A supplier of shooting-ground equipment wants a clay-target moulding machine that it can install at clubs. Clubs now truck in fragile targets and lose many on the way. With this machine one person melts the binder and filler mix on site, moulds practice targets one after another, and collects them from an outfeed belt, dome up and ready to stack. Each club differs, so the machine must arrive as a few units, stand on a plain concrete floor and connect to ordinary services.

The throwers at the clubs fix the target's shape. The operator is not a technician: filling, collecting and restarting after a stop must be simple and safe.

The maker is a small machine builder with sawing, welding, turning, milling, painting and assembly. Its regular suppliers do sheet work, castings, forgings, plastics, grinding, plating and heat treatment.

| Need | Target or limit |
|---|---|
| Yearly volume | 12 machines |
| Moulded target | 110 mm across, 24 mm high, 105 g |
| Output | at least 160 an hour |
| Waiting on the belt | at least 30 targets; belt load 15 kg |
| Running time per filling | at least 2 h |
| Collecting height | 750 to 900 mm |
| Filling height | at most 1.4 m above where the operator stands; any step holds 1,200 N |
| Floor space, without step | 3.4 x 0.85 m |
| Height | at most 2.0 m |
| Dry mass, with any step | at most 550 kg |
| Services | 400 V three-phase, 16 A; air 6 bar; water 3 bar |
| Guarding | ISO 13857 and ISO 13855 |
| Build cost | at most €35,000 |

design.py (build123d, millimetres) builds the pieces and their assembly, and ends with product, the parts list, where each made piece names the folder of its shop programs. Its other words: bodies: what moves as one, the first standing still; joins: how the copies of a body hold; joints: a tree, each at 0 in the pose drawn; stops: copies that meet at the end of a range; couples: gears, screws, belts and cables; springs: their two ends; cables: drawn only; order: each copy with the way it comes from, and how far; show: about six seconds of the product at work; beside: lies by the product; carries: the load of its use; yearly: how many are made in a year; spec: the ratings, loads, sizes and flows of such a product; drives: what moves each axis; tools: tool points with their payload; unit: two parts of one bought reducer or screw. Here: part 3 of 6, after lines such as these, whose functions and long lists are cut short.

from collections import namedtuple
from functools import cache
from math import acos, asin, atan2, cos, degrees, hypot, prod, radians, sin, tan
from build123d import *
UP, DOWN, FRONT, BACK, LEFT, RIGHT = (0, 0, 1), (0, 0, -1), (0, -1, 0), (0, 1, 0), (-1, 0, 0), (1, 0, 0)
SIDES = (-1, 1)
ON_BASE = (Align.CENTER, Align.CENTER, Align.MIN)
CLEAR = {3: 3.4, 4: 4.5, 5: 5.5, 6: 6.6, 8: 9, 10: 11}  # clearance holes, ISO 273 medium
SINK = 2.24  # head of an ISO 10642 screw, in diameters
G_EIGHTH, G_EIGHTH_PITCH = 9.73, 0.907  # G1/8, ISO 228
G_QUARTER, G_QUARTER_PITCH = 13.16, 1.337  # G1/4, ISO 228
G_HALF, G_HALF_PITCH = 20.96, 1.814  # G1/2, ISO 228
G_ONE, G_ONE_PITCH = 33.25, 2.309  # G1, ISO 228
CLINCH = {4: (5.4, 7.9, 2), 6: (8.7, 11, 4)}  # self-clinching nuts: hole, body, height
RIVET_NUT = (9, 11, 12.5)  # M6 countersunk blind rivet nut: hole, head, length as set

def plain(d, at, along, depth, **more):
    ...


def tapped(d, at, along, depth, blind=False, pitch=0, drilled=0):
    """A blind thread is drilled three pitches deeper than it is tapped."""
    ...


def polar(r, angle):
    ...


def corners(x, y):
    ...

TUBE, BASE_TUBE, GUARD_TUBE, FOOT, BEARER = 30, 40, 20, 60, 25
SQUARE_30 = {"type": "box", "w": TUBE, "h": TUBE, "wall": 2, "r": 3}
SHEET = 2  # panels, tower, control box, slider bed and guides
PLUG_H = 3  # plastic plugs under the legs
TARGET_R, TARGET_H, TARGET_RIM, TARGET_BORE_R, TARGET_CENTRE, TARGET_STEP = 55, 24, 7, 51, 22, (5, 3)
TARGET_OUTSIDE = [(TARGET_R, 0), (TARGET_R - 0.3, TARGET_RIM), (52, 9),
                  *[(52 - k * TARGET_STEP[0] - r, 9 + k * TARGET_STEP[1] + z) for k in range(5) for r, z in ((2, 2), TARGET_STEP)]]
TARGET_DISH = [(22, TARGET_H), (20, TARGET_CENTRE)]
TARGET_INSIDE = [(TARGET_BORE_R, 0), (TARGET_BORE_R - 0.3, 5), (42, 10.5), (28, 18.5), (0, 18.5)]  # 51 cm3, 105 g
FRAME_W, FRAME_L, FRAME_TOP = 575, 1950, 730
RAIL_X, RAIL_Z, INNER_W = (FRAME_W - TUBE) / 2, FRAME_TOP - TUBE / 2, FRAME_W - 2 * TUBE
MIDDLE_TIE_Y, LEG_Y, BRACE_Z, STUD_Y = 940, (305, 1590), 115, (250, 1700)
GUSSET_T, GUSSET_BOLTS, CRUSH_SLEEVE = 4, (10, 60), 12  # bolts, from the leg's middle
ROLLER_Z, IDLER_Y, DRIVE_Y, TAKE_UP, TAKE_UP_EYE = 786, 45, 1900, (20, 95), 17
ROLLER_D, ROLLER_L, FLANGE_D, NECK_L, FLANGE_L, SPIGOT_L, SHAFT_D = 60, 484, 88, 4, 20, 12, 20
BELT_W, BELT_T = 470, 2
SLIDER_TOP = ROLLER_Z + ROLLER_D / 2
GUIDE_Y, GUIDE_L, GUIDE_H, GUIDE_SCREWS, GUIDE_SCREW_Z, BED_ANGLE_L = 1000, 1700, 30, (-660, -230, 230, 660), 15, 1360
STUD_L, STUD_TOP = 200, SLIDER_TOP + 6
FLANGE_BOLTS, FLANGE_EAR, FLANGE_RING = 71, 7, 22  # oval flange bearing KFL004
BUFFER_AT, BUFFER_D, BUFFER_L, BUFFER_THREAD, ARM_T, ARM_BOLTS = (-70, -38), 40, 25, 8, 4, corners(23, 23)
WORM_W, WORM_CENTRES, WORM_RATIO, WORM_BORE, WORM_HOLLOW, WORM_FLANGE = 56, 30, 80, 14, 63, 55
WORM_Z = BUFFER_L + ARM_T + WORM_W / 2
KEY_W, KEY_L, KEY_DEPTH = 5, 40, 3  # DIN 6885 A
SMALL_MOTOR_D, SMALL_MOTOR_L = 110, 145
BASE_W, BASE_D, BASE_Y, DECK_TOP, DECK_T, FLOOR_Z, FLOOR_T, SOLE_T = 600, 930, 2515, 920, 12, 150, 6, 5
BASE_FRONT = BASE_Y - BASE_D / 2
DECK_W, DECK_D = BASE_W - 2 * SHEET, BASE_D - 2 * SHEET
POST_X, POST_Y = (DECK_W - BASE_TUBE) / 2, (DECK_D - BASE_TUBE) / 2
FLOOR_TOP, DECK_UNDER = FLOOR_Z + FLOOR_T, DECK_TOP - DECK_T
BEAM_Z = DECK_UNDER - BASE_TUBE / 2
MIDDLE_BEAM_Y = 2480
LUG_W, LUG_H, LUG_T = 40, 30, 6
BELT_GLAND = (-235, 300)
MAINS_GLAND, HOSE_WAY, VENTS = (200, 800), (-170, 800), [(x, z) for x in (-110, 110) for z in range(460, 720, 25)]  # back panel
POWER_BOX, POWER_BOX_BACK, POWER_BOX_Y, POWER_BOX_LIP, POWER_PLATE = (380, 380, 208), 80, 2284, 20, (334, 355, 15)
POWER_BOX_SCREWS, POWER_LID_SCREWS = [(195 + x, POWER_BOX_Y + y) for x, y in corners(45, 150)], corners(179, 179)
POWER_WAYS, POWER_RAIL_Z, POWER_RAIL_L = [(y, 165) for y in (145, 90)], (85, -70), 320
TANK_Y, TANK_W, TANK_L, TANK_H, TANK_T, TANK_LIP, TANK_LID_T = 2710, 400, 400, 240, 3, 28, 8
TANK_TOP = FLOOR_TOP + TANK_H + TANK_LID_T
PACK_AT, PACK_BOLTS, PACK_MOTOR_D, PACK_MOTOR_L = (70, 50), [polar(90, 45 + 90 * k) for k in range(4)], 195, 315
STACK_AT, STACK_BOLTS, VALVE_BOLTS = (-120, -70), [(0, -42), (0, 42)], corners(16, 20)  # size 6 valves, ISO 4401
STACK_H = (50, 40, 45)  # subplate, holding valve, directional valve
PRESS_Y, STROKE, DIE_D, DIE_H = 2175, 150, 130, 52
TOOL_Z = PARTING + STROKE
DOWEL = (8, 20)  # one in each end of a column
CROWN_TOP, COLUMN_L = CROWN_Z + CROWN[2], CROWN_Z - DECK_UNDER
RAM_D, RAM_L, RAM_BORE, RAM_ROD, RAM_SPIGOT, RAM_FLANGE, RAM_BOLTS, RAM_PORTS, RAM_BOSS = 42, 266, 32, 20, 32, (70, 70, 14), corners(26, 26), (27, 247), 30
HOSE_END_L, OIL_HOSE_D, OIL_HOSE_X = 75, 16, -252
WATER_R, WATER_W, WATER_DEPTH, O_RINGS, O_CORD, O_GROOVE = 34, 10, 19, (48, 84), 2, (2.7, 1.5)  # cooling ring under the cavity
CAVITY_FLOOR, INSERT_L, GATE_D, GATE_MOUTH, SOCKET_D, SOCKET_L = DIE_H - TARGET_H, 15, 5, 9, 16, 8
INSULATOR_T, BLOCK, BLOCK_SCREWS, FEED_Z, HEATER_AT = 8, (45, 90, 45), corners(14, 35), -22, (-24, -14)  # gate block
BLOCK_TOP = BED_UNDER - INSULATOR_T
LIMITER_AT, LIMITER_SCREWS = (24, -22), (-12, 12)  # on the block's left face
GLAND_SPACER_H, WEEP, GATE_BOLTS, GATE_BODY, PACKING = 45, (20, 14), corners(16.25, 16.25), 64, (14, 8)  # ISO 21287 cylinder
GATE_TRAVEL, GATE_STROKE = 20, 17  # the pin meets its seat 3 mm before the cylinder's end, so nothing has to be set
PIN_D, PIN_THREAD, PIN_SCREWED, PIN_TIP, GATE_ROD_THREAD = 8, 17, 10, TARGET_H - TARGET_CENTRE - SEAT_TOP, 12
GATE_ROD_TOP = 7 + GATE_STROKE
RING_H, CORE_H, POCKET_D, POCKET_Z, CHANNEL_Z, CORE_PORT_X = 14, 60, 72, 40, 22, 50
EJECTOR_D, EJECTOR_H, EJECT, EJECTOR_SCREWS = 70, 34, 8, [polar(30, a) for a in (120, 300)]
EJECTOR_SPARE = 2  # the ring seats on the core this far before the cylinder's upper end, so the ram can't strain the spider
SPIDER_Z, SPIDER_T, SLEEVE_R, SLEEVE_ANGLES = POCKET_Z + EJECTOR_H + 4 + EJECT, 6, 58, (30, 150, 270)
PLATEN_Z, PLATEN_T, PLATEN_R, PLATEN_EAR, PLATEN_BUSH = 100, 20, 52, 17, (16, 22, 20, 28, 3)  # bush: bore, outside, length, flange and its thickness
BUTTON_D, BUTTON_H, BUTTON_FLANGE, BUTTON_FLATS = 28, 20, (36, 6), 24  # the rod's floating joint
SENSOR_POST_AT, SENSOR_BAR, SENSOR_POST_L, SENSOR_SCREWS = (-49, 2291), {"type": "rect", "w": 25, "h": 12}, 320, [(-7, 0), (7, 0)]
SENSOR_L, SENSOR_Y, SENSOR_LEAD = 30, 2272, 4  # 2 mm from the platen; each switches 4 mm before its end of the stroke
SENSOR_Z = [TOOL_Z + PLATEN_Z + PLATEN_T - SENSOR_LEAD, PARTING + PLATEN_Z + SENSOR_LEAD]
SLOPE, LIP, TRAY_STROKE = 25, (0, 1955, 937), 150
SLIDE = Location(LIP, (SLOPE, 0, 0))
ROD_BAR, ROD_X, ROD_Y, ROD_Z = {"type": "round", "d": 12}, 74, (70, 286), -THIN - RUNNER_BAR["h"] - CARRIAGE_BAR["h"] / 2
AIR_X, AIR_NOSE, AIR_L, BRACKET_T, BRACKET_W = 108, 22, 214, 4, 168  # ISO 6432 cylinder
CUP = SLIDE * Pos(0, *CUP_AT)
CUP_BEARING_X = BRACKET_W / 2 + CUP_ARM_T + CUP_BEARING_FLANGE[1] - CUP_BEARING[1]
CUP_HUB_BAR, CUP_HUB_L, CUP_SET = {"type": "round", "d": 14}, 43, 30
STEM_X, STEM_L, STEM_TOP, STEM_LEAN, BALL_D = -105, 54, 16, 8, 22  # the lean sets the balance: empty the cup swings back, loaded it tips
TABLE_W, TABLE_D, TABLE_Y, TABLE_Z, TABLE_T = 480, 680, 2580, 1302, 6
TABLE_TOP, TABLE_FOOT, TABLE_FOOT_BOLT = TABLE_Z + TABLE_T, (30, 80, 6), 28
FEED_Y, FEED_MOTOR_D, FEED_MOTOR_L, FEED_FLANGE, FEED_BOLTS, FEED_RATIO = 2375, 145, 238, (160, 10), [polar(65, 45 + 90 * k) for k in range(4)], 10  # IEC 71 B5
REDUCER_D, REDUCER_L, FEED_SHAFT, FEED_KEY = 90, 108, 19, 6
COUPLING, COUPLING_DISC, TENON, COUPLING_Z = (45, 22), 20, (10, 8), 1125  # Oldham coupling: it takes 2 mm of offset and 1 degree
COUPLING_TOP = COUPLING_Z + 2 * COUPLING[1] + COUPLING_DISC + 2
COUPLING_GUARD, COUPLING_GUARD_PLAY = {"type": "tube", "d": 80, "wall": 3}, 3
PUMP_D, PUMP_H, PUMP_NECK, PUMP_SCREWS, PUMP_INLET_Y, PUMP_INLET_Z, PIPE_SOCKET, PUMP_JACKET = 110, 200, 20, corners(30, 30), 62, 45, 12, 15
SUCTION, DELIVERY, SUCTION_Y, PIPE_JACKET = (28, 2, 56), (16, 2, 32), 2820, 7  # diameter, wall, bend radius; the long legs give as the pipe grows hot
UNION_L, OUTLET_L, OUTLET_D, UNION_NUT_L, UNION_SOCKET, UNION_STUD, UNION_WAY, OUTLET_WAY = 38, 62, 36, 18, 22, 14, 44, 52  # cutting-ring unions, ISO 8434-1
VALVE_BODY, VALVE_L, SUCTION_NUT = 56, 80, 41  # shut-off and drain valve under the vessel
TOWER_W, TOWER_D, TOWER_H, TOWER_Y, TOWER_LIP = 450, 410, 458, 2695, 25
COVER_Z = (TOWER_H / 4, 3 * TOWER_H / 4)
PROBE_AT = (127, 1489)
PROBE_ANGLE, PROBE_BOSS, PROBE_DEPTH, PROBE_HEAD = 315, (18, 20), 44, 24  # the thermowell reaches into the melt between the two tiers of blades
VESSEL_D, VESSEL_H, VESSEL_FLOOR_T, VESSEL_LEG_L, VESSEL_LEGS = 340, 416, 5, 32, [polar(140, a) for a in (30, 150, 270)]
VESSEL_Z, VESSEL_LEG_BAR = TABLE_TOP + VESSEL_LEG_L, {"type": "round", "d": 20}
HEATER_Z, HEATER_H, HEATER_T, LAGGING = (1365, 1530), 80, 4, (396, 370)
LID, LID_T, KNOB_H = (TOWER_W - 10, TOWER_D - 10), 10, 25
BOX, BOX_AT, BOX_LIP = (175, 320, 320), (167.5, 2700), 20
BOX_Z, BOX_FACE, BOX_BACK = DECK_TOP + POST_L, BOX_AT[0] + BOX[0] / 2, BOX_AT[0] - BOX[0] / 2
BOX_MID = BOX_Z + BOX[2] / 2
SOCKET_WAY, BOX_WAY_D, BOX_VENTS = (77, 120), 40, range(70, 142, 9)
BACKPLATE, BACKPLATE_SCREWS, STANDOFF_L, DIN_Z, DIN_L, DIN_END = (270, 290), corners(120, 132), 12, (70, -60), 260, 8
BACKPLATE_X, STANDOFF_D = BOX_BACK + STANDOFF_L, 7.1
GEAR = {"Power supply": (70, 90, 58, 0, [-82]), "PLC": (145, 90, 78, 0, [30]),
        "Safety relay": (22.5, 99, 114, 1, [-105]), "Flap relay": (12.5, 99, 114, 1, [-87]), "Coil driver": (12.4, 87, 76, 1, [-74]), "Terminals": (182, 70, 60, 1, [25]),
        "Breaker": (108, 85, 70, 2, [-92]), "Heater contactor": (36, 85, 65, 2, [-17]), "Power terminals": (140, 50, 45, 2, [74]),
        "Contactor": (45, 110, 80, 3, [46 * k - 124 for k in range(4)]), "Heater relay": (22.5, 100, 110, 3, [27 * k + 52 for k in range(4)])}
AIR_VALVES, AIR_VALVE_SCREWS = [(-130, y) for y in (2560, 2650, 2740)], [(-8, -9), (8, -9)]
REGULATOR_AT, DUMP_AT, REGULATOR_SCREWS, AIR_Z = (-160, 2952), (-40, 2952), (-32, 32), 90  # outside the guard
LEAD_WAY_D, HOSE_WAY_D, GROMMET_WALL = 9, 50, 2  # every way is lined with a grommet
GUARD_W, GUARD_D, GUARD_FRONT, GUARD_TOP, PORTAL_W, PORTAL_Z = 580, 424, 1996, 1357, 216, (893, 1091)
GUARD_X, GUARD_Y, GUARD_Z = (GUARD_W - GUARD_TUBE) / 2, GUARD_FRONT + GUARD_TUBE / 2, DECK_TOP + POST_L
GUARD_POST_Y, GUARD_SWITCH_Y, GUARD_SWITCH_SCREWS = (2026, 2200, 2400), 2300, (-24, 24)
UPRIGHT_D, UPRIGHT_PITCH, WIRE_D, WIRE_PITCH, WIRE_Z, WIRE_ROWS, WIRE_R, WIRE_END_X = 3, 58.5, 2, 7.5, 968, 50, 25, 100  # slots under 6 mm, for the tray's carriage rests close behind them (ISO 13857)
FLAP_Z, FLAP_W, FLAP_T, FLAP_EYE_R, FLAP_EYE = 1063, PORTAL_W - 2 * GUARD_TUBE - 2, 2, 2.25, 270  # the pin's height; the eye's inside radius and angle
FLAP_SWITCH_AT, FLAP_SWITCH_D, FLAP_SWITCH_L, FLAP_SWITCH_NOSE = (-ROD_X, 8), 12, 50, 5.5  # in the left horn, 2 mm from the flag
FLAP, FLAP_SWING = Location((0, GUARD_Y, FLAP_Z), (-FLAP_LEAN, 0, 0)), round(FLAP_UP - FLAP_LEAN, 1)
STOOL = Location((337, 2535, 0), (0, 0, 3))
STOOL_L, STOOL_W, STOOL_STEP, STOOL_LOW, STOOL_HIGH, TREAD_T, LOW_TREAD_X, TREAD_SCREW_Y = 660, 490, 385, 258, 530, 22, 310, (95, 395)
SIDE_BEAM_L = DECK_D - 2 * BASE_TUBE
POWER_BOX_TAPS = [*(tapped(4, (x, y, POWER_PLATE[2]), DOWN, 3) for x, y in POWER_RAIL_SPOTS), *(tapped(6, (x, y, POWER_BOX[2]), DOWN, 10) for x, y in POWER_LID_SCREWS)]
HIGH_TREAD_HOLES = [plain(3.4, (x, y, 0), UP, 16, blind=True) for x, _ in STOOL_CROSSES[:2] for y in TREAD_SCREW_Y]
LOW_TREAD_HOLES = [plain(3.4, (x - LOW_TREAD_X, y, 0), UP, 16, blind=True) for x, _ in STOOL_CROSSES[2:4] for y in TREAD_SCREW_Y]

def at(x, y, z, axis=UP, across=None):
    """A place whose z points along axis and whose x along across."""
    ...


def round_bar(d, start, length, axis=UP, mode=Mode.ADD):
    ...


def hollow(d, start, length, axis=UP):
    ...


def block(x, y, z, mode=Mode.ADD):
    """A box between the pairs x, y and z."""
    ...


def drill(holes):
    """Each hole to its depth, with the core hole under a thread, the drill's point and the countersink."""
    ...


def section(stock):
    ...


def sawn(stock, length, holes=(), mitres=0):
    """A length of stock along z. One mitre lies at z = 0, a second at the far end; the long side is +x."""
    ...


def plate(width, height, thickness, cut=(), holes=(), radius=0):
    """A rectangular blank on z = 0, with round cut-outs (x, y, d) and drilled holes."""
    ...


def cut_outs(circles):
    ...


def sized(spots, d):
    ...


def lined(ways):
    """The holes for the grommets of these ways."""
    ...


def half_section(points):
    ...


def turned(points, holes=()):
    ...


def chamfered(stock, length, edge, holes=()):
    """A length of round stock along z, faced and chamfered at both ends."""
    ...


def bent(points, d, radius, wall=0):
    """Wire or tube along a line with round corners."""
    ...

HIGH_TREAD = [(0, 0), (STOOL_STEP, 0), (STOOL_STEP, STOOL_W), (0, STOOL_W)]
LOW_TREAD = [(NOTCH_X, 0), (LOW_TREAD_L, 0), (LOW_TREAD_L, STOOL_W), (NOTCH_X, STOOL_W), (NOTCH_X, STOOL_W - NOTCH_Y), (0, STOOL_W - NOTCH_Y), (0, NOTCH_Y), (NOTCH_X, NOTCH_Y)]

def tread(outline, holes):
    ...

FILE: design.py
def make_high_tread():
    return tread(HIGH_TREAD, HIGH_TREAD_HOLES)


def make_low_tread():
    return tread(LOW_TREAD, LOW_TREAD_HOLES)


# ==== Standard parts

HEX = {4: (7, 2.8, 3.2), 6: (10, 4, 5.2), 8: (13, 5.3, 6.8), 10: (16, 6.4, 8.4)}  # across flats, bolt head, nut
LOCK_COLLAR = {4: 1.8, 6: 1.8, 8: 2.4}
CAP_HEAD = {3: (5.5, 2.5), 4: (7, 3), 5: (8.5, 4), 6: (10, 5), 8: (13, 6), 10: (16, 8)}  # diameter, key
BUTTON_HEAD = {4: (7.6, 2.2, 2.5), 6: (10.5, 3.3, 4)}  # diameter, height, key


def hexagon(af, z, height, mode=Mode.ADD):
    extrude(Pos(0, 0, z) * section({"type": "hex", "af": af}), height, mode=mode)


@cache
def make_cap_screw(d, length):
    head, key = CAP_HEAD[d]
    with BuildPart() as screw:
        revolve(half_section([(0, d), (0.45 * head, d), (head / 2, 0.9 * d), (head / 2, 0), (d / 2, 0), (d / 2, -length), (0, -length)]), Axis.Z)
        hexagon(key, 0.45 * d, d, Mode.SUBTRACT)
    return screw.part


@cache
def make_button_screw(d, length):
    head, height, key = BUTTON_HEAD[d]
    with BuildPart() as screw:
        with BuildSketch(Plane.XZ):
            with BuildLine():
                Polyline((head / 4.5, height), (0, height), (0, -length), (d / 2, -length), (d / 2, 0), (head / 2, 0), (head / 2, 0.15 * height))
                RadiusArc((head / 4.5, height), (head / 2, 0.15 * height), head / 2)
            make_face()
        revolve()
        hexagon(key, 0.4 * height, height, Mode.SUBTRACT)
    return screw.part


@cache
def make_sunk_screw(d, length):
    with BuildPart() as screw:
        revolve(half_section([(0, 0), (SINK * d / 2, 0), (d / 2, (1 - SINK) * d / 2), (d / 2, -length), (0, -length)]), Axis.Z)
        hexagon(CAP_HEAD[d - 2][1] + 1 if d < 10 else 6, -0.4 * d, d, Mode.SUBTRACT)
    return screw.part


@cache
def make_hex_bolt(d, length):
    with BuildPart() as bolt:
        hexagon(HEX[d][0], 0, HEX[d][1])
        round_bar(d, (0, 0, 0), length, DOWN)
    return bolt.part


@cache
def make_set_screw(d, length):
    with BuildPart() as screw:
        revolve(half_section([(0, 0), (d / 2, 0), (d / 2, 0.12 * d - length), (0.38 * d, -length), (0, -length)]), Axis.Z)
        hexagon(d / 2, -0.39 * length, length, Mode.SUBTRACT)
    return screw.part


CAP, BUTTON, SUNK, BOLT, GRUB = "ISO4762", "ISO7380", "ISO10642", "ISO4017", "ISO4026"
SCREWS = {
    "Panel screw": (BUTTON, 6, 16), "Tank bolt": (BOLT, 6, 12), "Tank lid screw": (CAP, 6, 16), "Oil pump bolt": (BOLT, 8, 20), "Subplate screw": (CAP, 8, 60),
    "Valve screw": (CAP, 5, 95), "Bed screw": (SUNK, 10, 35), "Die screw": (CAP, 8, 45), "Column screw": (CAP, 10, 50), "Crown screw": (SUNK, 10, 50),
    "Ram screw": (CAP, 8, 30), "Sensor post screw": (CAP, 6, 20), "Stirrer bearing screw": (CAP, 8, 25), "Stripper cylinder screw": (CAP, 5, 45), "Spider screw": (SUNK, 6, 16),
    "Sleeve screw": (CAP, 5, 85), "Platen screw": (CAP, 8, 75), "Block screw": (CAP, 6, 65), "Heater screw": (GRUB, 4, 16), "Gate screw": (CAP, 5, 120),
    "Feed pump screw": (CAP, 8, 35), "Coupling screw": (GRUB, 6, 10), "Feed motor bolt": (BOLT, 8, 25), "Bracket bolt": (BOLT, 6, 12),
    "Runner screw": (CAP, 5, 30), "Rod screw": (CAP, 6, 16), "Hub screw": (GRUB, 4, 4), "Stem screw": (GRUB, 5, 12), "Table screw": (CAP, 8, 16),
    "Vessel screw": (CAP, 8, 20), "Tower screw": (CAP, 6, 12), "Cover screw": (BUTTON, 4, 8), "Socket screw": (CAP, 4, 10), "Insert screw": (GRUB, 5, 5),
    "Bearing screw": (CAP, 8, 16), "Buffer screw": (CAP, BUFFER_THREAD, 12), "Arm screw": (BUTTON, 6, 12), "End screw": (CAP, 5, 12), "Box screw": (CAP, 6, 35),
    "Backplate screw": (CAP, 4, 8), "DIN screw": (BUTTON, 4, 6), "Control panel screw": (BUTTON, 4, 8), "Air valve screw": (CAP, 3, 25), "Regulator screw": (CAP, 5, 12),
    "Pad bolt": (CAP, 6, 75), "Guard screw": (CAP, 6, 35), "Guard switch screw": (CAP, 4, 12), "Gusset bolt": (BOLT, 8, 45), "Guide screw": (BUTTON, 4, 10),
    "Stop bar screw": (CAP, 5, 12), "Axle bolt": (BOLT, 10, 40), "Pillar screw": (GRUB, 6, 16), "Retainer screw": (CAP, 6, 25), "Limiter screw": (CAP, 3, 6),
    "Seam screw": (BUTTON, 4, 8), "Bay screw": (BUTTON, 6, 16), "Bay foot screw": (BUTTON, 6, 12), "Bay top screw": (BUTTON, 4, 6),
    "Power box screw": (CAP, 6, 10), "Power lid screw": (BUTTON, 6, 10), "Power rail screw": (BUTTON, 4, 6), "Skirt screw": (BUTTON, 6, 16), "Flag screw": (BUTTON, 4, 10),
    "Hood screw": (BUTTON, 6, 12)}


def make_screw(name):
    kind, d, length = SCREWS[name]
    return {CAP: make_cap_screw, BUTTON: make_button_screw, SUNK: make_sunk_screw, BOLT: make_hex_bolt, GRUB: make_set_screw}[kind](d, length)


def make_tapping_screw():
    return turned([(0, 3.9), (3, 3.9), (4.55, 2.3), (4.55, 0), (2.4, 0), (2.4, -12), (0.5, -16), (0, -16)])


@cache
def make_nut(d, af=0, height=0):
    with BuildPart() as nut:
        hexagon(af or HEX[d][0], 0, height or HEX[d][2])
        hollow(d, (0, 0, 0), height or HEX[d][2])
    return nut.part


@cache
def make_lock_nut(d):
    af, _, height = HEX[d]
    with BuildPart() as nut:
        hexagon(af, 0, height)
        round_bar(0.94 * af, (0, 0, height), LOCK_COLLAR[d])
        hollow(d, (0, 0, 0), 2 * d)
    return nut.part


@cache
def make_clinch_nut(d):
    shank, body, height = CLINCH[d]
    return turned([(body / 2, height), (body / 2, 0), (shank / 2, 0), (shank / 2, -0.9), (d / 2, -0.9), (d / 2, height)])


def make_rivet_nut():
    """The collar that folds out behind the wall is left off"""
    r, head, length = RIVET_NUT[0] / 2 + 0.02, RIVET_NUT[1] / 2, RIVET_NUT[2]
    return turned([(head, 0), (r, r - head), (r, -length), (3, -length), (3, -6), (3.6, -6), (3.6, 0)])


def make_taper_plug():
    """DIN 906, M10 x 1."""
    with BuildPart() as plug:
        revolve(half_section([(0, 0), (4.5, 0), (5, -0.5), (5, -7.4), (4.4, -8), (0, -8)]), Axis.Z)
        hexagon(5, -4, 4, Mode.SUBTRACT)
    return plug.part


def make_dome_nut():
    with BuildPart() as nut:
        hexagon(HEX[8][0], 0, 6.4)
        round_bar(12.3, (0, 0, 0), 16)
        fillet(nut.edges().group_by(Axis.Z)[-1], 6)
        hollow(8, (0, 0, 0), 9.6)
    return nut.part


@cache
def make_ring(bore, outside, length):
    """Washers, bushes, sleeves, packings and bearing rings."""
    return turned([(outside / 2, length), (outside / 2, 0), (bore / 2, 0), (bore / 2, length)])


@cache
def make_flanged_ring(bore, outside, length, flange, thickness):
    """The flange lies on z = 0, and the rest goes down into its seat."""
    return turned([(flange / 2, thickness), (flange / 2, 0), (outside / 2, 0), (outside / 2, thickness - length), (bore / 2, thickness - length), (bore / 2, thickness)])


def make_bush(shaft, outside, *more):
    return make_flanged_ring(shaft + 0.05, outside + 0.045, *more)


def make_dowel():
    return chamfered({"type": "round", "d": DOWEL[0]}, DOWEL[1], 0.8)


def make_seal(shaft, outside, length):
    """Drawn as free: it is squeezed by an eighth."""
    wall = (outside - shaft) / 2
    return make_ring(round(shaft - 0.2 * wall, 1), round(outside + 0.1 * wall, 1), length)


def make_grommet(way, sheet):
    bore, groove, flange = (way / 2 + k * GROMMET_WALL for k in range(3))
    return turned([(bore, sheet + 2), (flange, sheet + 2), (flange, sheet), (groove + 0.15, sheet), (groove + 0.15, 0), (flange - 0.5, 0), (groove, -3), (bore, -3)])


def make_earth_stud():
    with BuildPart() as stud:
        round_bar(10, (0, 0, 0), 3)
        hexagon(8, 3, 4)
        round_bar(5, (0, 0, 0), 12)
    return stud.part


def make_stud():
    return turned([(0, 0), (4, 0), (4, -STUD_L), (0, -STUD_L)])


def make_o_ring(bore):
    with BuildPart() as ring:
        Torus((bore + O_CORD) / 2, O_CORD / 2)
    return ring.part


def make_key():
    with BuildPart() as key:
        with BuildSketch():
            SlotOverall(KEY_L, KEY_W)
        extrude(amount=KEY_W)
    return key.part


def make_tube_plug():
    bore = TUBE - 2 * SQUARE_30["wall"] + 0.1  # a press fit in the leg
    with BuildPart() as plug:
        extrude(section({**SQUARE_30, "type": "rect", "wall": 0}), -PLUG_H)
        extrude(section({"type": "box", "w": bore, "h": bore, "wall": 2, "r": 3}), 12)
    return plug.part


def make_cable_gland():
    with BuildPart() as gland:
        revolve(half_section([(5.1, 25), (7.6, 25), (10.6, 19), (10.6, 5.5), (7.6, 5.5), (8, 0), (8, -8), (5.1, -8)]), Axis.Z)
        hexagon(19, 0, 3.5)
        hollow(10.2, (0, 0, 0), 4)
    return gland.part


def make_target():
    return turned([*TARGET_OUTSIDE, *TARGET_DISH, (GATE_D / 2, TARGET_CENTRE), (GATE_D / 4, TARGET_CENTRE + 1.5), (0, TARGET_CENTRE + 1.5), *reversed(TARGET_INSIDE)])


def make_belt():
    with BuildPart() as belt:
        with BuildSketch(Plane.YZ):
            SlotCenterToCenter(DRIVE_Y - IDLER_Y, ROLLER_D + 2 * BELT_T)
            SlotCenterToCenter(DRIVE_Y - IDLER_Y, ROLLER_D, mode=Mode.SUBTRACT)
        extrude(amount=BELT_W / 2, both=True)
    return belt.part


def make_flange_bearing():
    with BuildPart() as housing:
        with BuildSketch():
            Circle(27)
            SlotCenterToCenter(FLANGE_BOLTS, 20, rotation=90)
            cut_outs([(0, s * FLANGE_BOLTS / 2, CLEAR[8]) for s in SIDES])
        extrude(amount=FLANGE_EAR)
        round_bar(50, (0, 0, 0), 14)
        hollow(28.1, (0, 0, 0), 14)
    return housing.part


INSERT_SCREW_Z = FLANGE_RING - 4


def make_flange_insert():
    with BuildPart() as ring:
        round_bar(28, (0, 0, 1), FLANGE_RING - 1)
        hollow(SHAFT_D, (0, 0, 0), FLANGE_RING)
        hollow(5, (0, 0, INSERT_SCREW_Z), 15, RIGHT)
    return ring.part


def make_buffer():
    with BuildPart() as buffer:
        round_bar(BUFFER_D, (0, 0, 0), BUFFER_L)
        round_bar(BUFFER_THREAD, (0, 0, 0), 10, DOWN)
        hollow(BUFFER_THREAD, (0, 0, BUFFER_L), 9, DOWN)
    return buffer.part


# ==== Motors and gearboxes: each motor runs along +z from its flange, with the terminal box toward +y

Motor = namedtuple("Motor", "d length cowl flange neck shaft box reach glands")
SMALL_MOTOR = Motor(SMALL_MOTOR_D, SMALL_MOTOR_L, 52, (100, 8), 12, 9, 62, 97, (45,))
FEED_MOTOR = Motor(FEED_MOTOR_D, FEED_MOTOR_L - FEED_FLANGE[1], 78, FEED_FLANGE, 30, 14, 80, 128, (46, 86))
PACK_MOTOR = Motor(PACK_MOTOR_D, PACK_MOTOR_L, 100, (160, 12), 24, 28, 105, 150, (80,))
BELL_H = 70
WORM_NOSE, WORM, SUN_NOSE, PACK_NOSE = WORM_FLANGE + 20, (16, 40), 48, BELL_H + 40


def motor_frame(m, bolts=(), lugs=()):
    end = m.length - m.cowl
    with BuildPart() as frame:
        with BuildSketch(Plane.XY.offset(m.neck)):
            Circle(0.42 * m.d)
            with PolarLocations(0.44 * m.d, 28):
                Rectangle(0.1 * m.d, 0.022 * m.d)
        extrude(amount=end - m.neck)
        round_bar(m.flange[0], (0, 0, 0), m.flange[1])
        round_bar(0.62 * m.d, (0, 0, 0), m.neck)
        round_bar(0.98 * m.d, (0, 0, m.neck), 0.06 * m.d)  # end shields
        round_bar(m.d - 3, (0, 0, end), 6)
        block((-m.box / 2, m.box / 2), (0.36 * m.d, m.reach - 8), (m.neck + 2, m.neck + 2 + m.box))  # terminal box and its lid
        block((-m.box / 2 - 2, m.box / 2 + 2), (m.reach - 9, m.reach), (m.neck, m.neck + 4 + m.box))
        for x, z in corners(m.box / 2 - 5, m.box / 2 - 5):  # the lid's screws
            round_bar(7, (x, m.reach, m.neck + 2 + m.box / 2 + z), 2, BACK)
        for z in m.glands:
            round_bar(22, (-m.box / 2, m.reach - 24, z), 8, LEFT)
            round_bar(17, (-m.box / 2, m.reach - 24, z), 20, LEFT)
        for y, z in lugs:  # bosses for feet
            block((-0.48 * m.d, -0.2 * m.d), (y - 9, y + 9), (z - 9, z + 9))
            hollow(6, (-0.48 * m.d, y, z), 10, RIGHT)
        hollow(0.45 * m.d + 1, (0, 0, m.neck + 8), end - m.neck - 16)
        hollow(m.shaft + 0.2, (0, 0, 0), m.length)
        drill([tapped(8, (x, y, 0), UP, m.flange[1]) for x, y in bolts])
    return frame.part


def motor_cowl(m):
    pitch = m.d / 10
    with BuildPart() as cowl:
        r, step = m.d / 2, m.length - 0.48 * m.cowl
        revolve(half_section([(0, m.length), (0.8 * r, m.length), (r - 2, m.length - 0.1 * m.d), (r - 2, step + 2), (r, step), (r, m.length - m.cowl), (r - 1.5, m.length - m.cowl),
                              (r - 1.5, step - 1), (r - 3.5, step + 1), (r - 3.5, m.length - 0.1 * m.d - 1), (0.8 * r - 1, m.length - 1.5), (0, m.length - 1.5)]), Axis.Z)
        with BuildSketch(Plane.XY.offset(m.length)):
            with GridLocations(pitch, pitch, 8, 8):
                Rectangle(0.72 * pitch, 0.72 * pitch)
            Circle(0.365 * m.d, mode=Mode.INTERSECT)
        extrude(amount=-2, mode=Mode.SUBTRACT)  # grille
        for angle in range(0, 360, 90):  # its screws
            round_bar(6, (*polar(r - 0.5, angle), m.length - m.cowl + 4), 2.5, (*polar(1, angle), 0))
    return cowl.part


def motor_rotor(m, nose, pinion=(0, 0)):
    """Rotor and fan on a shaft that stands out by nose; pinion: diameter and length of the worm or sun at its end."""
    end = m.length - m.cowl
    with BuildPart() as rotor:
        round_bar(m.shaft, (0, 0, -nose), nose + m.length - 0.14 * m.d)
        round_bar(0.45 * m.d, (0, 0, m.neck + 9), end - m.neck - 18)
        with Locations((0, 0, m.length - 0.23 * m.d)), PolarLocations(0.19 * m.d, 6):
            Box(0.38 * m.d, 2, 0.16 * m.d)
        if pinion[0]:
            round_bar(pinion[0], (0, 0, -nose), pinion[1])
    return rotor.part


def make_worm_box():
    with BuildPart() as box:
        block((-40, 40), (-40, WORM_CENTRES + 27), (-WORM_W / 2, WORM_W / 2))
        fillet(box.edges().filter_by(Axis.Z), 10)
        round_bar(WORM_W - 2, (-30, WORM_CENTRES, 0), WORM_FLANGE - 30, LEFT)
        round_bar(SMALL_MOTOR.flange[0], (-WORM_FLANGE, WORM_CENTRES, 0), 8, RIGHT)
        round_bar(55, (0, 0, WORM_W / 2), 2)
        hollow(45, (0, 0, -12), 24)
        hollow(25.2, (0, 0, -WORM_W), 2 * WORM_W)
        hollow(18, (-WORM_FLANGE, WORM_CENTRES, 0), WORM_FLANGE + 24, RIGHT)
        for x, y in ARM_BOLTS:
            hollow(6, (x, y, -WORM_W / 2), 11)
    return box.part


def make_worm_wheel():
    with BuildPart() as wheel:
        Cylinder(12.5, WORM_HOLLOW)
        Cylinder(21.5, 20)
        Cylinder(WORM_BORE / 2, WORM_HOLLOW, mode=Mode.SUBTRACT)
        block((0, WORM_BORE / 2 + 2.3), (-KEY_W / 2, KEY_W / 2), (-WORM_HOLLOW, WORM_HOLLOW), Mode.SUBTRACT)
    return wheel.part


def make_reducer():
    with BuildPart() as reducer:
        round_bar(FEED_FLANGE[0], (0, 0, 0), FEED_FLANGE[1])
        round_bar(REDUCER_D, (0, 0, 0), REDUCER_L, DOWN)
        hollow(72, (0, 0, -18), 44, DOWN)
        hollow(FEED_SHAFT + 0.2, (0, 0, FEED_FLANGE[1]), 2 * REDUCER_L, DOWN)
        drill([plain(CLEAR[8], (x, y, 0), UP, FEED_FLANGE[1]) for x, y in FEED_BOLTS])
    return reducer.part


FEED_KEYWAY, HUB_SCREW_Z = FEED_SHAFT / 2 + 2.8, COUPLING[1] / 2  # DIN 6885


def feed_key(z):
    block((0, FEED_KEYWAY - 0.3), (-FEED_KEY / 2, FEED_KEY / 2), (z, z + 18))


def make_coupling_hub():
    height = COUPLING[1] + TENON[1]
    with BuildPart() as hub:
        round_bar(COUPLING[0], (0, 0, 0), height)
        with Locations(*[(0, s * (COUPLING[0] + TENON[0]) / 2, COUPLING[1]) for s in SIDES]):
            Box(2 * COUPLING[0], COUPLING[0], height, align=ON_BASE, mode=Mode.SUBTRACT)
        hollow(FEED_SHAFT, (0, 0, 0), height)
        block((0, FEED_KEYWAY), (-FEED_KEY / 2, FEED_KEY / 2), (0, height), Mode.SUBTRACT)
        hollow(6, (-FEED_SHAFT / 4, 0, HUB_SCREW_Z), COUPLING[0], LEFT)
    return hub.part


def make_coupling_disc():
    slot, across, depth = (-TENON[0] / 2 - 0.02, TENON[0] / 2 + 0.02), (-COUPLING[0], COUPLING[0]), TENON[1] + 0.5
    with BuildPart() as piece:
        round_bar(COUPLING[0], (0, 0, 0), COUPLING_DISC)
        block(across, slot, (0, depth), Mode.SUBTRACT)
        block(slot, across, (COUPLING_DISC - depth, COUPLING_DISC), Mode.SUBTRACT)
    return piece.part


def make_planet_carrier():
    end = COUPLING_TOP - COUPLING[1] + 1 - TABLE_TOP
    with BuildPart() as carrier:
        round_bar(70, (0, 0, -20), 40, DOWN)
        round_bar(FEED_SHAFT, (0, 0, -20), -20 - end, DOWN)
        hollow(FEED_MOTOR.shaft + 2, (0, 0, -20), 22, DOWN)
        feed_key(end + 2)
    return carrier.part


def make_feed_pump():
    with BuildPart() as pump:
        round_bar(PUMP_D, (0, 0, INSULATOR_T), PUMP_H - PUMP_NECK - INSULATOR_T)
        fillet(pump.edges().group_by(Axis.Z)[-1], 5)
        round_bar(70, (0, 0, INSULATOR_T), PUMP_H - INSULATOR_T)
        round_bar(48, (0, 0, PUMP_INLET_Z), PUMP_INLET_Y, BACK)
        hollow(G_ONE, (0, PUMP_INLET_Y, PUMP_INLET_Z), UNION_STUD + 2, FRONT)
        hollow(SUCTION[0] - 2 * SUCTION[1], (0, 0, PUMP_INLET_Z), PUMP_D, BACK)
        hollow(G_HALF, (0, 0, INSULATOR_T), UNION_STUD + 2)
        hollow(DELIVERY[0] - 2 * DELIVERY[1], (0, 0, 0), PUMP_INLET_Z)
        hollow(56, (0, 0, PUMP_INLET_Z - 15.05), 30.1)
        hollow(FEED_SHAFT + 0.2, (0, 0, PUMP_INLET_Z), PUMP_H)
        for x, y in PUMP_SCREWS:
            hollow(8, (x, y, INSULATOR_T), 18)
    return pump.part


def make_union(pipe, nut, length, stud, stud_length):
    """A cutting-ring union that stands on its seat; the stud goes down into the port."""
    with BuildPart() as union:
        round_bar(stud, (0, 0, 0), stud_length, DOWN)
        hexagon(nut - 3, 0, 10)
        round_bar(nut - 6, (0, 0, 0), length)
        hexagon(nut, length - UNION_NUT_L, UNION_NUT_L)
        hollow(pipe[0] - 2 * pipe[1], (0, 0, -stud_length), length + stud_length)
        hollow(pipe[0] - 0.02, (0, 0, length), UNION_SOCKET, DOWN)
    return union.part


def make_outlet_valve():
    """It hangs by its pipe end in the vessel's union; the lever, here at 'open', also shuts the vessel or turns it to the capped drain."""
    half, middle, bore = VALVE_BODY / 2, -4 - VALVE_BODY / 2, SUCTION[0] - 2 * SUCTION[1]
    with BuildPart() as valve:
        block((-half, half), (-half, half), (middle - half, middle + half))
        fillet(valve.edges().filter_by(Axis.Z), 6)
        round_bar(SUCTION[0], (0, 0, -VALVE_L), VALVE_L + UNION_SOCKET)
        round_bar(SUCTION_NUT - 6, (0, 0, -VALVE_L), VALVE_L - 4)
        hexagon(SUCTION_NUT, -VALVE_L, UNION_NUT_L)
        round_bar(G_ONE, (0, 0, middle), half + 12, BACK)
        extrude(at(0, half + 10, middle, BACK) * section({"type": "hex", "af": SUCTION_NUT}), UNION_NUT_L)
        round_bar(14, (0, 0, middle), half + 22, LEFT)
        block((-half - 26, -half - 22), (-10, 10), (middle - 120, middle + 10))
        hollow(bore, (0, 0, -VALVE_L), VALVE_L + UNION_SOCKET)
        hollow(SUCTION[0] - 0.02, (0, 0, -VALVE_L), UNION_SOCKET)
    return valve.part


def make_pump_jacket():
    top = PUMP_H - PUMP_NECK
    with BuildPart() as jacket:
        round_bar(PUMP_D + 2 * PUMP_JACKET, (0, 0, 0), top + PUMP_JACKET)
        round_bar(76, (0, 0, PUMP_INLET_Z), PUMP_INLET_Y + UNION_L, BACK)
        hollow(PUMP_D - 4, (0, 0, 0), top)
        hollow(COUPLING_GUARD["d"] + 2, (0, 0, top), PUMP_JACKET)
        hollow(50, (0, 0, PUMP_INLET_Z), PUMP_INLET_Y + UNION_L, BACK)
        block((0, PUMP_D), (-6, 6), (40, 90), Mode.SUBTRACT)  # way for the leads
    return jacket.part


def make_feed_pump_shaft():
    end = COUPLING_Z + COUPLING[1] - 1 - DECK_TOP
    with BuildPart() as shaft:
        round_bar(48, (0, 0, PUMP_INLET_Z - 15), 30)
        round_bar(FEED_SHAFT, (0, 0, PUMP_INLET_Z), end - PUMP_INLET_Z)
        feed_key(end - 20)
    return shaft.part


def make_oil_pump():
    frame, cowl = motor_frame(PACK_MOTOR), motor_cowl(PACK_MOTOR)
    with BuildPart() as pump:
        revolve(half_section([(0, -10), (62, -10), (62, 0), (103, 0), (103, 10), (64, 10), (68, BELL_H - 10), (80, BELL_H - 10), (80, BELL_H), (58, BELL_H), (55, 0), (0, 0)]), Axis.Z)
        block((-40, 40), (-44, 44), (-105, -10))
        round_bar(22, (0, 0, -105), 50, DOWN)
        round_bar(54, (0, 0, -155), 70, DOWN)  # suction strainer
        hollow(PACK_MOTOR.shaft + 0.2, (0, 0, 0), 42, DOWN)
        drill([plain(CLEAR[8], (x, y, 0), UP, 10) for x, y in PACK_BOLTS])
        with Locations((0, 0, BELL_H)):
            add([frame, cowl])
    return pump.part


# ==== Cylinders, valves and fittings

def make_ram_barrel():
    with BuildPart() as barrel:
        Box(*RAM_FLANGE, align=ON_BASE)
        fillet(barrel.edges().filter_by(Axis.Z), 6)
        round_bar(RAM_D, (0, 0, 0), RAM_L)
        round_bar(RAM_D + 2, (0, 0, RAM_L), 6, DOWN)  # welded end cap
        chamfer(barrel.edges().group_by(Axis.Z)[-1], 1.5)
        round_bar(RAM_SPIGOT - 0.03, (0, 0, 0), 10, DOWN)
        for z in RAM_PORTS:
            round_bar(22, (0, 0, z), RAM_BOSS, LEFT)
            hollow(G_QUARTER, (-RAM_BOSS, 0, z), 11, RIGHT)
            hollow(6, (0, 0, z), RAM_BOSS, LEFT)
        hollow(RAM_BORE, (0, 0, RAM_PORTS[0] - 4), RAM_PORTS[1] - RAM_PORTS[0] + 8)
        hollow(RAM_ROD + 0.1, (0, 0, -10), 40)
        drill([plain(CLEAR[8], (x, y, 0), UP, RAM_FLANGE[2]) for x, y in RAM_BOLTS])
    return barrel.part


RAM_NOSE = TOOL_Z + PLATEN_Z + PLATEN_T + BUTTON_H - CROWN_TOP


def make_ram_rod():
    top, r = RAM_PORTS[1] - 6, RAM_BORE / 2 - 0.05
    return turned([(0, top), (r, top), (r, top - 40), (RAM_ROD / 2, top - 40), (RAM_ROD / 2, RAM_NOSE), (8, RAM_NOSE), (8, RAM_NOSE - 18), (0, RAM_NOSE - 18)])


def make_hose_end():
    with BuildPart() as end:
        revolve(half_section([(3, HOSE_END_L), (9, HOSE_END_L), (9, 40), (6, 38), (6, 0), (G_QUARTER / 2, 0), (G_QUARTER / 2, -10), (3, -10)]), Axis.Z)
        hexagon(19, 0, 8)
        hexagon(19, 14, 16)
        hollow(6, (0, 0, 0), 40)
    return end.part


EJECTOR_PORT = (240, 27)  # angle and height


def make_ejector_body():
    with BuildPart() as body:
        round_bar(EJECTOR_D, (0, 0, 0), EJECTOR_H)
        round_bar(10, (*polar(EJECTOR_D / 2 - 1, EJECTOR_PORT[0]), EJECTOR_PORT[1]), 15, (*polar(1, EJECTOR_PORT[0]), 0))  # push-in fitting
        hollow(50, (0, 0, 6), 20 + EJECTOR_SPARE)
        hollow(16.1, (0, 0, 10), EJECTOR_H)
        drill([plain(CLEAR[5], (x, y, 0), UP, EJECTOR_H) for x, y in EJECTOR_SCREWS])
    return body.part

def make_ejector_rod():
    top = SPIDER_Z - POCKET_Z
    return turned([(0, top - 12), (3, top - 12), (3, top), (8, top), (8, 26), (24.95, 26), (24.95, 6 + EJECT), (0, 6 + EJECT)])


def make_gate_cylinder():
    with BuildPart() as body:
        block((-23.5, 23.5), (-23.5, 23.5), (-GATE_BODY, 0))
        fillet(body.edges().filter_by(Axis.Z), 4)
        hollow(32, (0, 0, GATE_TRAVEL - GATE_STROKE - 16), GATE_TRAVEL + 14, DOWN)
        hollow(12.1, (0, 0, 0), 17, DOWN)
        drill([plain(CLEAR[5], (x, y, 0), DOWN, GATE_BODY) for x, y in GATE_BOLTS])
        for z in (-12, 12 - GATE_BODY):
            round_bar(13, (0, -23, z), 18, FRONT)  # push-in fittings
            block((23, 27), (-3, 3), (z - 9, z + 9))  # reed switches
    return body.part


def make_gate_rod():
    top = GATE_ROD_TOP
    return turned([(0, top - GATE_ROD_THREAD), (4, top - GATE_ROD_THREAD), (4, top), (6, top), (6, -16), (15.95, -16), (15.95, -30), (0, -30)])


def make_tray_cylinder():
    with BuildPart() as body:
        revolve(half_section([(5.05, 22), (AIR_NOSE / 2, 22), (AIR_NOSE / 2, 0), (15, 0), (15, -17), (13.25, -17), (13.25, 17 - AIR_L), (15, 17 - AIR_L), (15, -AIR_L),
                              (0, -AIR_L), (0, 17 - AIR_L), (12.5, 17 - AIR_L), (12.5, -17), (5.05, -17)]), Axis.Z)
        for z, switch in ((-8.5, -38), (8.5 - AIR_L, 38 - AIR_L)):
            round_bar(12, (0, 13, z), 18, BACK)  # push-in fittings
            block((13, 19), (-3, 3), (switch - 12, switch + 12))  # reed switches
    return body.part


def make_tray_rod():
    tip, piston = 50 + TRAY_STROKE, AIR_L - 34 - TRAY_STROKE
    return turned([(0, tip), (5, tip), (5, -17), (12.45, -17), (12.45, -17 - piston), (0, -17 - piston)])


def make_water_fitting(elbow):
    with BuildPart() as fitting:
        round_bar(G_EIGHTH, (0, 0, 0), 6, DOWN)
        hexagon(13, 0, 5)
        round_bar(13, (0, 0, 0), 21)
        if elbow:
            round_bar(12, (0, 0, 14), 15, RIGHT)
            hollow(8.2, (0, 0, 14), 15, RIGHT)
        hollow(6, (0, 0, -6), 22)
        if not elbow:
            hollow(8.2, (0, 0, 8), 13)
    return fitting.part


def make_subplate():
    with BuildPart() as body:
        Box(70, 104, STACK_H[0], align=ON_BASE)
        round_bar(24, (35, 0, 25), 45, RIGHT)  # relief valve
        for y in (-20, 20):
            round_bar(19, (-35, y, 25), 25, LEFT)  # ports A and B
        hollow(G_QUARTER, (20, -52, 25), 11, BACK)
        for x, y in VALVE_BOLTS:
            hollow(5, (x, y, STACK_H[0]), 13, DOWN)
        drill([plain(CLEAR[8], (x, y, 0), UP, STACK_H[0]) for x, y in STACK_BOLTS])
    return body.part


def make_oil_valve(height, coils):
    with BuildPart() as valve:
        Box(46, 66, height, align=ON_BASE)
        for s in SIDES:
            round_bar(44 if coils else 22, (0, s * 33, height / 2), 65 if coils else 12, (0, s, 0))
            if coils:
                block((-14, 14), (s * 60 - 14, s * 60 + 14), (height - 5, height + 28))
        drill([plain(CLEAR[5], (x, y, 0), UP, height) for x, y in VALVE_BOLTS])
    return valve.part


def make_screw_in(thread, reach, af, d, height, probe=(0, 0)):
    """Switches, caps and probes that screw into a port: a hexagon, a round body, and a stem below."""
    with BuildPart() as body:
        round_bar(thread, (0, 0, 0), reach, DOWN)
        hexagon(af, 0, 8)
        round_bar(d, (0, 0, 8), height - 8)
        if probe[0]:
            round_bar(probe[0], (0, 0, 0), probe[1], DOWN)
    return body.part


def make_air_valve():
    with BuildPart() as valve:
        block((-35, 42), (-13.5, 13.5), (0, 18))
        block((42, 68), (-13, 36), (0.5, 17.5))  # coil and plug
        for x, y, way in ((-9.5, 13, BACK), (9.5, 13, BACK), (0, -13, FRONT)):
            round_bar(12, (x, y, 9), 16, way)
        drill([plain(CLEAR[3], (x, y, 0), UP, 18) for x, y in AIR_VALVE_SCREWS])
    return valve.part


def air_unit(below):
    """A valve body on a foot, its ports to left and right; below: the diameter of its bowl or silencer."""
    Box(84, 40, 3, align=ON_BASE)
    round_bar(below, (0, 0, 0), AIR_Z)
    block((-20, 20), (-20, 20), (AIR_Z - 20, AIR_Z + 20))
    round_bar(13, (-38, 0, AIR_Z), 76, RIGHT)
    drill([plain(CLEAR[5], (x, 0, 0), UP, 3) for x in REGULATOR_SCREWS])


def make_regulator():
    with BuildPart() as unit:
        air_unit(36)
        round_bar(28, (0, 0, AIR_Z), 60)  # knob
        round_bar(40, (0, 20, AIR_Z), 5, BACK)  # gauge
    return unit.part


def make_dump_valve():
    with BuildPart() as unit:
        air_unit(24)
        block((-15, 30), (-11, 11), (AIR_Z, AIR_Z + 55))  # coil and plug
    return unit.part


def make_ball():
    with BuildPart() as ball:
        with Locations((0, 0, 8 + BALL_D / 2)):
            Sphere(BALL_D / 2, rotation=(90, 0, 0))
        round_bar(8, (0, 0, 0), 12)
        round_bar(6, (0, 0, 0), 10, DOWN)
    return ball.part


def make_lid_knob():
    return turned([(0, KNOB_H), (17, KNOB_H), (20, KNOB_H - 3), (17, KNOB_H - 7), (8, KNOB_H - 8), (8, 0), (3, 0), (3, -LID_T - 8), (0, -LID_T - 8)])


# ==== Heaters and electrics

CARTRIDGE, CASE_EAR, LIMITER_EAR, LIMITER_H = (8, 40), 6, 1, 22


def make_cartridge_heater():
    return sawn({"type": "round", "d": CARTRIDGE[0]}, CARTRIDGE[1])


def make_proximity_switch():
    return sawn({"type": "round", "d": 12}, SENSOR_L)


def make_flap_switch():
    return sawn({"type": "round", "d": FLAP_SWITCH_D}, FLAP_SWITCH_L)


def make_limiter():
    with BuildPart() as limiter:
        with BuildSketch():
            SlotOverall(32, 8)
            Circle(9.7)
            cut_outs([(x, 0, CLEAR[3]) for x in LIMITER_SCREWS])
        extrude(amount=LIMITER_EAR)
        round_bar(15, (0, 0, 0), 13)
        round_bar(4, (0, 0, 13), 5)  # reset button
        for s in SIDES:
            block((-3.15, 3.15), (s * 6 - 0.4, s * 6 + 0.4), (13, LIMITER_H))
    return limiter.part


def make_thermowell():
    r, top = PROBE_BOSS[0] / 2, PROBE_BOSS[1]
    return turned([(6, top), (r, top), (r, -4), (5, -6), (5, -PROBE_DEPTH), (0, -PROBE_DEPTH), (0, 3 - PROBE_DEPTH), (3.1, 3 - PROBE_DEPTH), (3.1, top - 10), (6, top - 10)])


def make_pipe_heater(line, pipe, bare):
    """Heating tape and lagging round a pipe; bare: what stays free at each end."""
    a, *turns, b = map(Vector, line)
    points = [a + (turns[0] - a).normalized() * bare[0], *turns, b + (turns[-1] - b).normalized() * bare[1]]
    return bent(points, pipe[0] + 2 * PIPE_JACKET, pipe[2], PIPE_JACKET + 0.2)


def make_band_heater():
    r = VESSEL_D / 2
    with BuildPart() as heater:
        round_bar(VESSEL_D + 2 * HEATER_T, (0, 0, 0), HEATER_H)
        block((-r - 18, -r), (-20, 20), (10, HEATER_H - 10))  # clamp, terminals and cut-out
        hollow(VESSEL_D, (0, 0, 0), HEATER_H)
    return heater.part


def make_lagging():
    base = VESSEL_Z + VESSEL_FLOOR_T
    with BuildPart() as jacket:
        round_bar(LAGGING[0], (0, 0, 0), LAGGING[1])
        hollow(VESSEL_D - 8, (0, 0, 0), LAGGING[1])
        for z in HEATER_Z:
            hollow(VESSEL_D, (0, 0, z - base), HEATER_H)
        block((-LAGGING[0], 0), (-20, 20), (HEATER_Z[0] - base, HEATER_Z[1] + HEATER_H - base), Mode.SUBTRACT)
        hollow(PROBE_BOSS[0] + 6, (0, 0, PROBE_AT[1] - base), LAGGING[0], (*polar(1, PROBE_ANGLE), 0))
    return jacket.part


def make_screwed_case(x, y, height, screws, ear):
    """A switch or socket with a screw at each end."""
    with BuildPart() as case:
        block(x, (-y, y), (0, ear))
        block(x, (screws[0] + 5, screws[1] - 5), (0, height))
        drill([plain(CLEAR[4], (0, v, 0), UP, ear) for v in screws])
    return case.part


DIN_W, DIN_H = 35, 7.5  # EN 60715


def make_din_rail(length):
    half = [(12.5, 0), (13.5, 0), (13.5, DIN_H - 1), (DIN_W / 2, DIN_H - 1), (DIN_W / 2, DIN_H), (12.5, DIN_H), (12.5, 1)]
    with BuildPart() as rail:
        with BuildSketch(Plane.YZ):
            Polygon(*half, *[(-y, z) for y, z in reversed(half)], align=None)
        extrude(amount=length / 2, both=True)
        drill([plain(CLEAR[4], (s * (length / 2 - DIN_END), 0, 0), UP, 1) for s in SIDES])
    return rail.part


def make_power_box():
    """With its mounting plate on four studs, and a boss for a lid screw in each corner."""
    width, height, depth = POWER_BOX
    with BuildPart() as case:
        Box(*POWER_BOX, align=ON_BASE)
        with Locations((0, 0, SHEET)):
            Box(width - 2 * SHEET, height - 2 * SHEET, depth - 2 * SHEET, align=ON_BASE, mode=Mode.SUBTRACT)
            Box(width - 2 * POWER_BOX_LIP, height - 2 * POWER_BOX_LIP, depth, align=ON_BASE, mode=Mode.SUBTRACT)
        with Locations((0, 0, POWER_PLATE[2] - 3)):
            Box(*POWER_PLATE[:2], 3, align=ON_BASE)
        for x, y in corners(150, 160):
            round_bar(12, (x, y, 0), POWER_PLATE[2])
        for x, y in POWER_LID_SCREWS:
            round_bar(14, (x, y, depth), 10, DOWN)
        drill([*POWER_BOX_TAPS, *(plain(d, (width / 2, y, z), LEFT, SHEET) for y, z, d in lined(sized(POWER_WAYS, BOX_WAY_D))),
               *(plain(CLEAR[6], (y - POWER_BOX_Y, -height / 2, x - POWER_BOX_BACK), BACK, SHEET) for x, y in POWER_BOX_SCREWS)])
    return case.part


def make_power_lid():
    return plate(*POWER_BOX[:2], SHEET, sized(POWER_LID_SCREWS, CLEAR[6]), radius=3)


def make_rail_device(name):
    width, height, depth = GEAR[name][:3]
    x = (-width / 2, width / 2)
    with BuildPart() as device:
        block(x, (-height / 2, height / 2), (-4, 0.7 * depth))
        block(x, (-22.5, 22.5), (0, depth - 4))
        block(x, (-DIN_W / 2 - 0.05, DIN_W / 2 + 0.05), (-1.05, 0), Mode.SUBTRACT)
        block(x, (0.5 - DIN_W / 2, DIN_W / 2 - 0.5), (-4, 0), Mode.SUBTRACT)  # the clip's lips
    return device.part


DEVICE_STEM = [(11, 0), (11, -14), (10, -14), (10, -19), (9.4, -19), (9.4, -21), (10, -21), (9.4, -24), (0, -24)]  # thread, and the groove that the block clips into
DEVICE_DEPTH = 52


def make_panel_device(head, height):
    """Stop button, push button or lamp for a 22 mm hole."""
    cap = [(head / 2 - 4, height), (head / 2, height - 4), (head / 2, height - 10), (11, height - 12)] if head > 29 else [(head / 2 - 1, height), (head / 2, height - 1)]
    return turned([(0, height), *cap, (11, 8), (14.5, 7), (14.5, 0), *DEVICE_STEM])


def make_isolator():
    with BuildPart() as switch:
        Box(48, 48, 6, align=ON_BASE)
        round_bar(38, (0, 0, 6), 8)
        block((-5, 5), (-19, 19), (14, 28))
        revolve(half_section([(0, 0), *DEVICE_STEM]), Axis.Z)
    return switch.part


def make_contact_block(width, height):
    with BuildPart() as case:
        block((-width / 2, width / 2), (-height / 2, height / 2), (-DEVICE_DEPTH, -14.1))
        revolve(half_section([(0, -14), (10.1, -14), (10.1, -19.1), (9.5, -19.1), (9.5, -20.9), (10.1, -20.9), (10.1, -24.5), (0, -24.5)]), Axis.Z, mode=Mode.SUBTRACT)
    return case.part


def make_controller():
    with BuildPart() as case:
        Box(48, 48, 8, align=ON_BASE)
        block((-19, 19), (-6, 19), (7, 8), Mode.SUBTRACT)  # display
        block((-22.4, 22.4), (-22.4, 22.4), (-62, 0))
        block((-8, 8), (-23, 23), (-SHEET - 5, -SHEET - 0.05))  # panel clips
    return case.part


# ==== Where the copies stand

def lengthwise(x, y, z):
    """A tube that runs back from y, its long side outward."""
    return at(x, y, z, BACK, RIGHT if x > 0 else LEFT)


def side_plate(inner, thickness, side, y=0, z=0):
    """A plate drawn in the side view, its inner face at inner from the middle."""
    return at(inner if side > 0 else -inner - thickness, y, z, RIGHT)


def outward(x, y, z):
    return at(x, y, z, RIGHT if x > 0 else LEFT, BACK if x > 0 else FRONT)


def spots(points, z, axis=UP, origin=(0, 0)):
    return [at(origin[0] + x, origin[1] + y, z, axis) for x, y in points]


def within(frames, places):
    return [frame * place for frame in frames for place in places]


BELT_MOUNT, TAIL_MOUNT, STIRRER_MOUNT = outward(FRAME_W / 2, DRIVE_Y, ROLLER_Z), outward(-FRAME_W / 2, DRIVE_Y, ROLLER_Z), at(0, TOWER_Y, TABLE_Z, DOWN)
DRIVES, BEARINGS = [BELT_MOUNT, STIRRER_MOUNT], [BELT_MOUNT, STIRRER_MOUNT, TAIL_MOUNT]
CUP_BEARINGS = [CUP * outward(s * CUP_BEARING_X, 0, 0) for s in SIDES]
SMALL_MOTORS = within(DRIVES, [at(-WORM_FLANGE, WORM_CENTRES, WORM_Z, LEFT, FRONT)])
FEED_MOTOR_AT, PACK = at(0, FEED_Y, TABLE_TOP + FEED_FLANGE[1], UP, BACK), Pos(PACK_AT[0], TANK_Y + PACK_AT[1], TANK_TOP)
PRESS, FEED, TOWER, TANK, STACK = (0, PRESS_Y), (0, FEED_Y), (0, TOWER_Y), (0, TANK_Y), (STACK_AT[0], TANK_Y + STACK_AT[1])
TOOL = Pos(*PRESS, TOOL_Z)
END_PANELS = [at(0, BASE_FRONT + SHEET, 0, FRONT), at(0, BASE_FRONT + BASE_D - SHEET, 0, BACK, LEFT)]
SIDE_PANELS = [outward(s * DECK_W / 2, BASE_Y, 0) for s in SIDES]
COVERS = [outward(s * (TOWER_W / 2 - SHEET), TOWER_Y, TABLE_TOP + z) * Rot(0, 0, 180 * k) for s in SIDES for k, z in enumerate(COVER_Z)]
WALLS = [Pos(*TOWER, TABLE_TOP) * Rot(0, 0, turn) * Pos(0, -TOWER_D / 2, 0) for turn in (0, 180)]
WALL_HOLES = within(WALLS, [at(PROBE_AT[0], 0, PROBE_AT[1] - TABLE_TOP, FRONT)])
GLANDS = [END_PANELS[0] * Pos(*BELT_GLAND, SHEET), END_PANELS[1] * Pos(*MAINS_GLAND, SHEET), WALL_HOLES[1], WALL_HOLES[0]]
PROBE = Pos(*TOWER, 0) * at(*polar(VESSEL_D / 2, PROBE_ANGLE), PROBE_AT[1], (*polar(1, PROBE_ANGLE), 0))
LIMITER = at(-BLOCK[0] / 2, PRESS_Y + LIMITER_AT[0], BLOCK_TOP + LIMITER_AT[1], LEFT, UP)
COUPLING_HUBS = [Pos(*FEED, COUPLING_Z), at(*FEED, COUPLING_TOP, DOWN, BACK)]
BACKPLATE_AT, PANEL = at(BACKPLATE_X, BOX_AT[1], BOX_MID, RIGHT), at(BOX_FACE + SHEET, BOX_AT[1], BOX_MID, RIGHT)
POWER_BOX_AT = at(POWER_BOX_BACK, POWER_BOX_Y, FLOOR_TOP + POWER_BOX[1] / 2, RIGHT)
RAILS = [BACKPLATE_AT * Pos(0, z, SHEET) for z in DIN_Z] + [POWER_BOX_AT * Pos(0, z, POWER_PLATE[2]) for z in POWER_RAIL_Z]
TRAY_CYLINDER = SLIDE * at(AIR_X, ROD_Y[1] + BRACKET_T, ROD_Z, FRONT)
STEM = CUP * Location((STEM_X, 0, 0), (STEM_LEAN, 0, 0)) * Pos(0, 0, STEM_TOP - STEM_L)
CUP_HUBS = [CUP * outward(s * (CUP_BEARING_X - 1 - CUP_HUB_L), 0, 0) for s in SIDES]
RAM_HOSES = [at(-RAM_BOSS, PRESS_Y, CROWN_TOP + z, LEFT) for z in RAM_PORTS]
SENSORS = [at(SENSOR_POST_AT[0], SENSOR_Y, z, BACK) for z in SENSOR_Z]
STUDS, LEGS = [(s * RAIL_X, y) for y in STUD_Y for s in SIDES], [(s * RAIL_X, y) for y in LEG_Y for s in SIDES]
GUSSET_SPOTS = [(s, y + b) for y in LEG_Y for s in SIDES for b in GUSSET_BOLTS]
GUIDE_SPOTS = [(s, GUIDE_Y + y) for s in SIDES for y in GUIDE_SCREWS]
GUARD_POSTS = [(s * GUARD_X, y) for y in GUARD_POST_Y for s in SIDES]
FEET = [(x, BASE_Y + y) for x, y in corners((BASE_W - FOOT) / 2, (BASE_D - FOOT) / 2)]
STOOL_SIDES = (TUBE / 2, STOOL_W - TUBE / 2)
STOOL_LEGS = [STOOL * Pos(x, y, PLUG_H) for x in (TUBE / 2, STOOL_L - TUBE / 2) for y in STOOL_SIDES]
ROWS = [WIRE_Z + k * WIRE_PITCH for k in range(WIRE_ROWS)]
BEARER_Z = SLIDER_TOP - SHEET - BEARER
SILL_Z, GUARD_RAIL_Z = GUARD_Z + GUARD_TUBE / 2, GUARD_TOP - GUARD_TUBE / 2
FLAG = FLAP * Pos(FLAP_SWITCH_AT[0], -FLAP_EYE_R - FLAP_T, 0)
FLAP_SWITCH = SLIDE * at(FLAP_SWITCH_AT[0], ROD_Y[0] - BRACKET_T - FLAP_SWITCH_NOSE, FLAP_SWITCH_AT[1], BACK)

PLACES = {
    # base
    "Sole": spots(FEET, 0),
    "Foot": spots(FEET, SOLE_T),
    "Cross sill": [at(FOOT - BASE_W / 2, BASE_Y + s * POST_Y, FLOOR_Z - BASE_TUBE / 2, RIGHT) for s in SIDES],
    "Side sill": [lengthwise(s * POST_X, BASE_FRONT + FOOT, FLOOR_Z - BASE_TUBE / 2) for s in SIDES],
    "Floor plate": [Pos(0, BASE_Y, FLOOR_Z)],
    "Upright": [Location((x, BASE_Y + y, FLOOR_TOP), 180 * (y > 0)) for x, y in corners(POST_X, POST_Y)],
    "Panel lug": within(END_PANELS, [Pos(0, FLOOR_TOP + LUG_H / 2, -LUG_T)]),
    "Cross beam": [at(-DECK_W / 2, BASE_Y + s * POST_Y, BEAM_Z, RIGHT) for s in SIDES],
    "Side beam": [lengthwise(s * POST_X, BASE_Y - SIDE_BEAM_L / 2, BEAM_Z) for s in SIDES],
    "Middle beam": [at(BASE_TUBE - DECK_W / 2, MIDDLE_BEAM_Y, BEAM_Z, RIGHT)],
    "Deck": [Pos(0, BASE_Y, DECK_UNDER)],
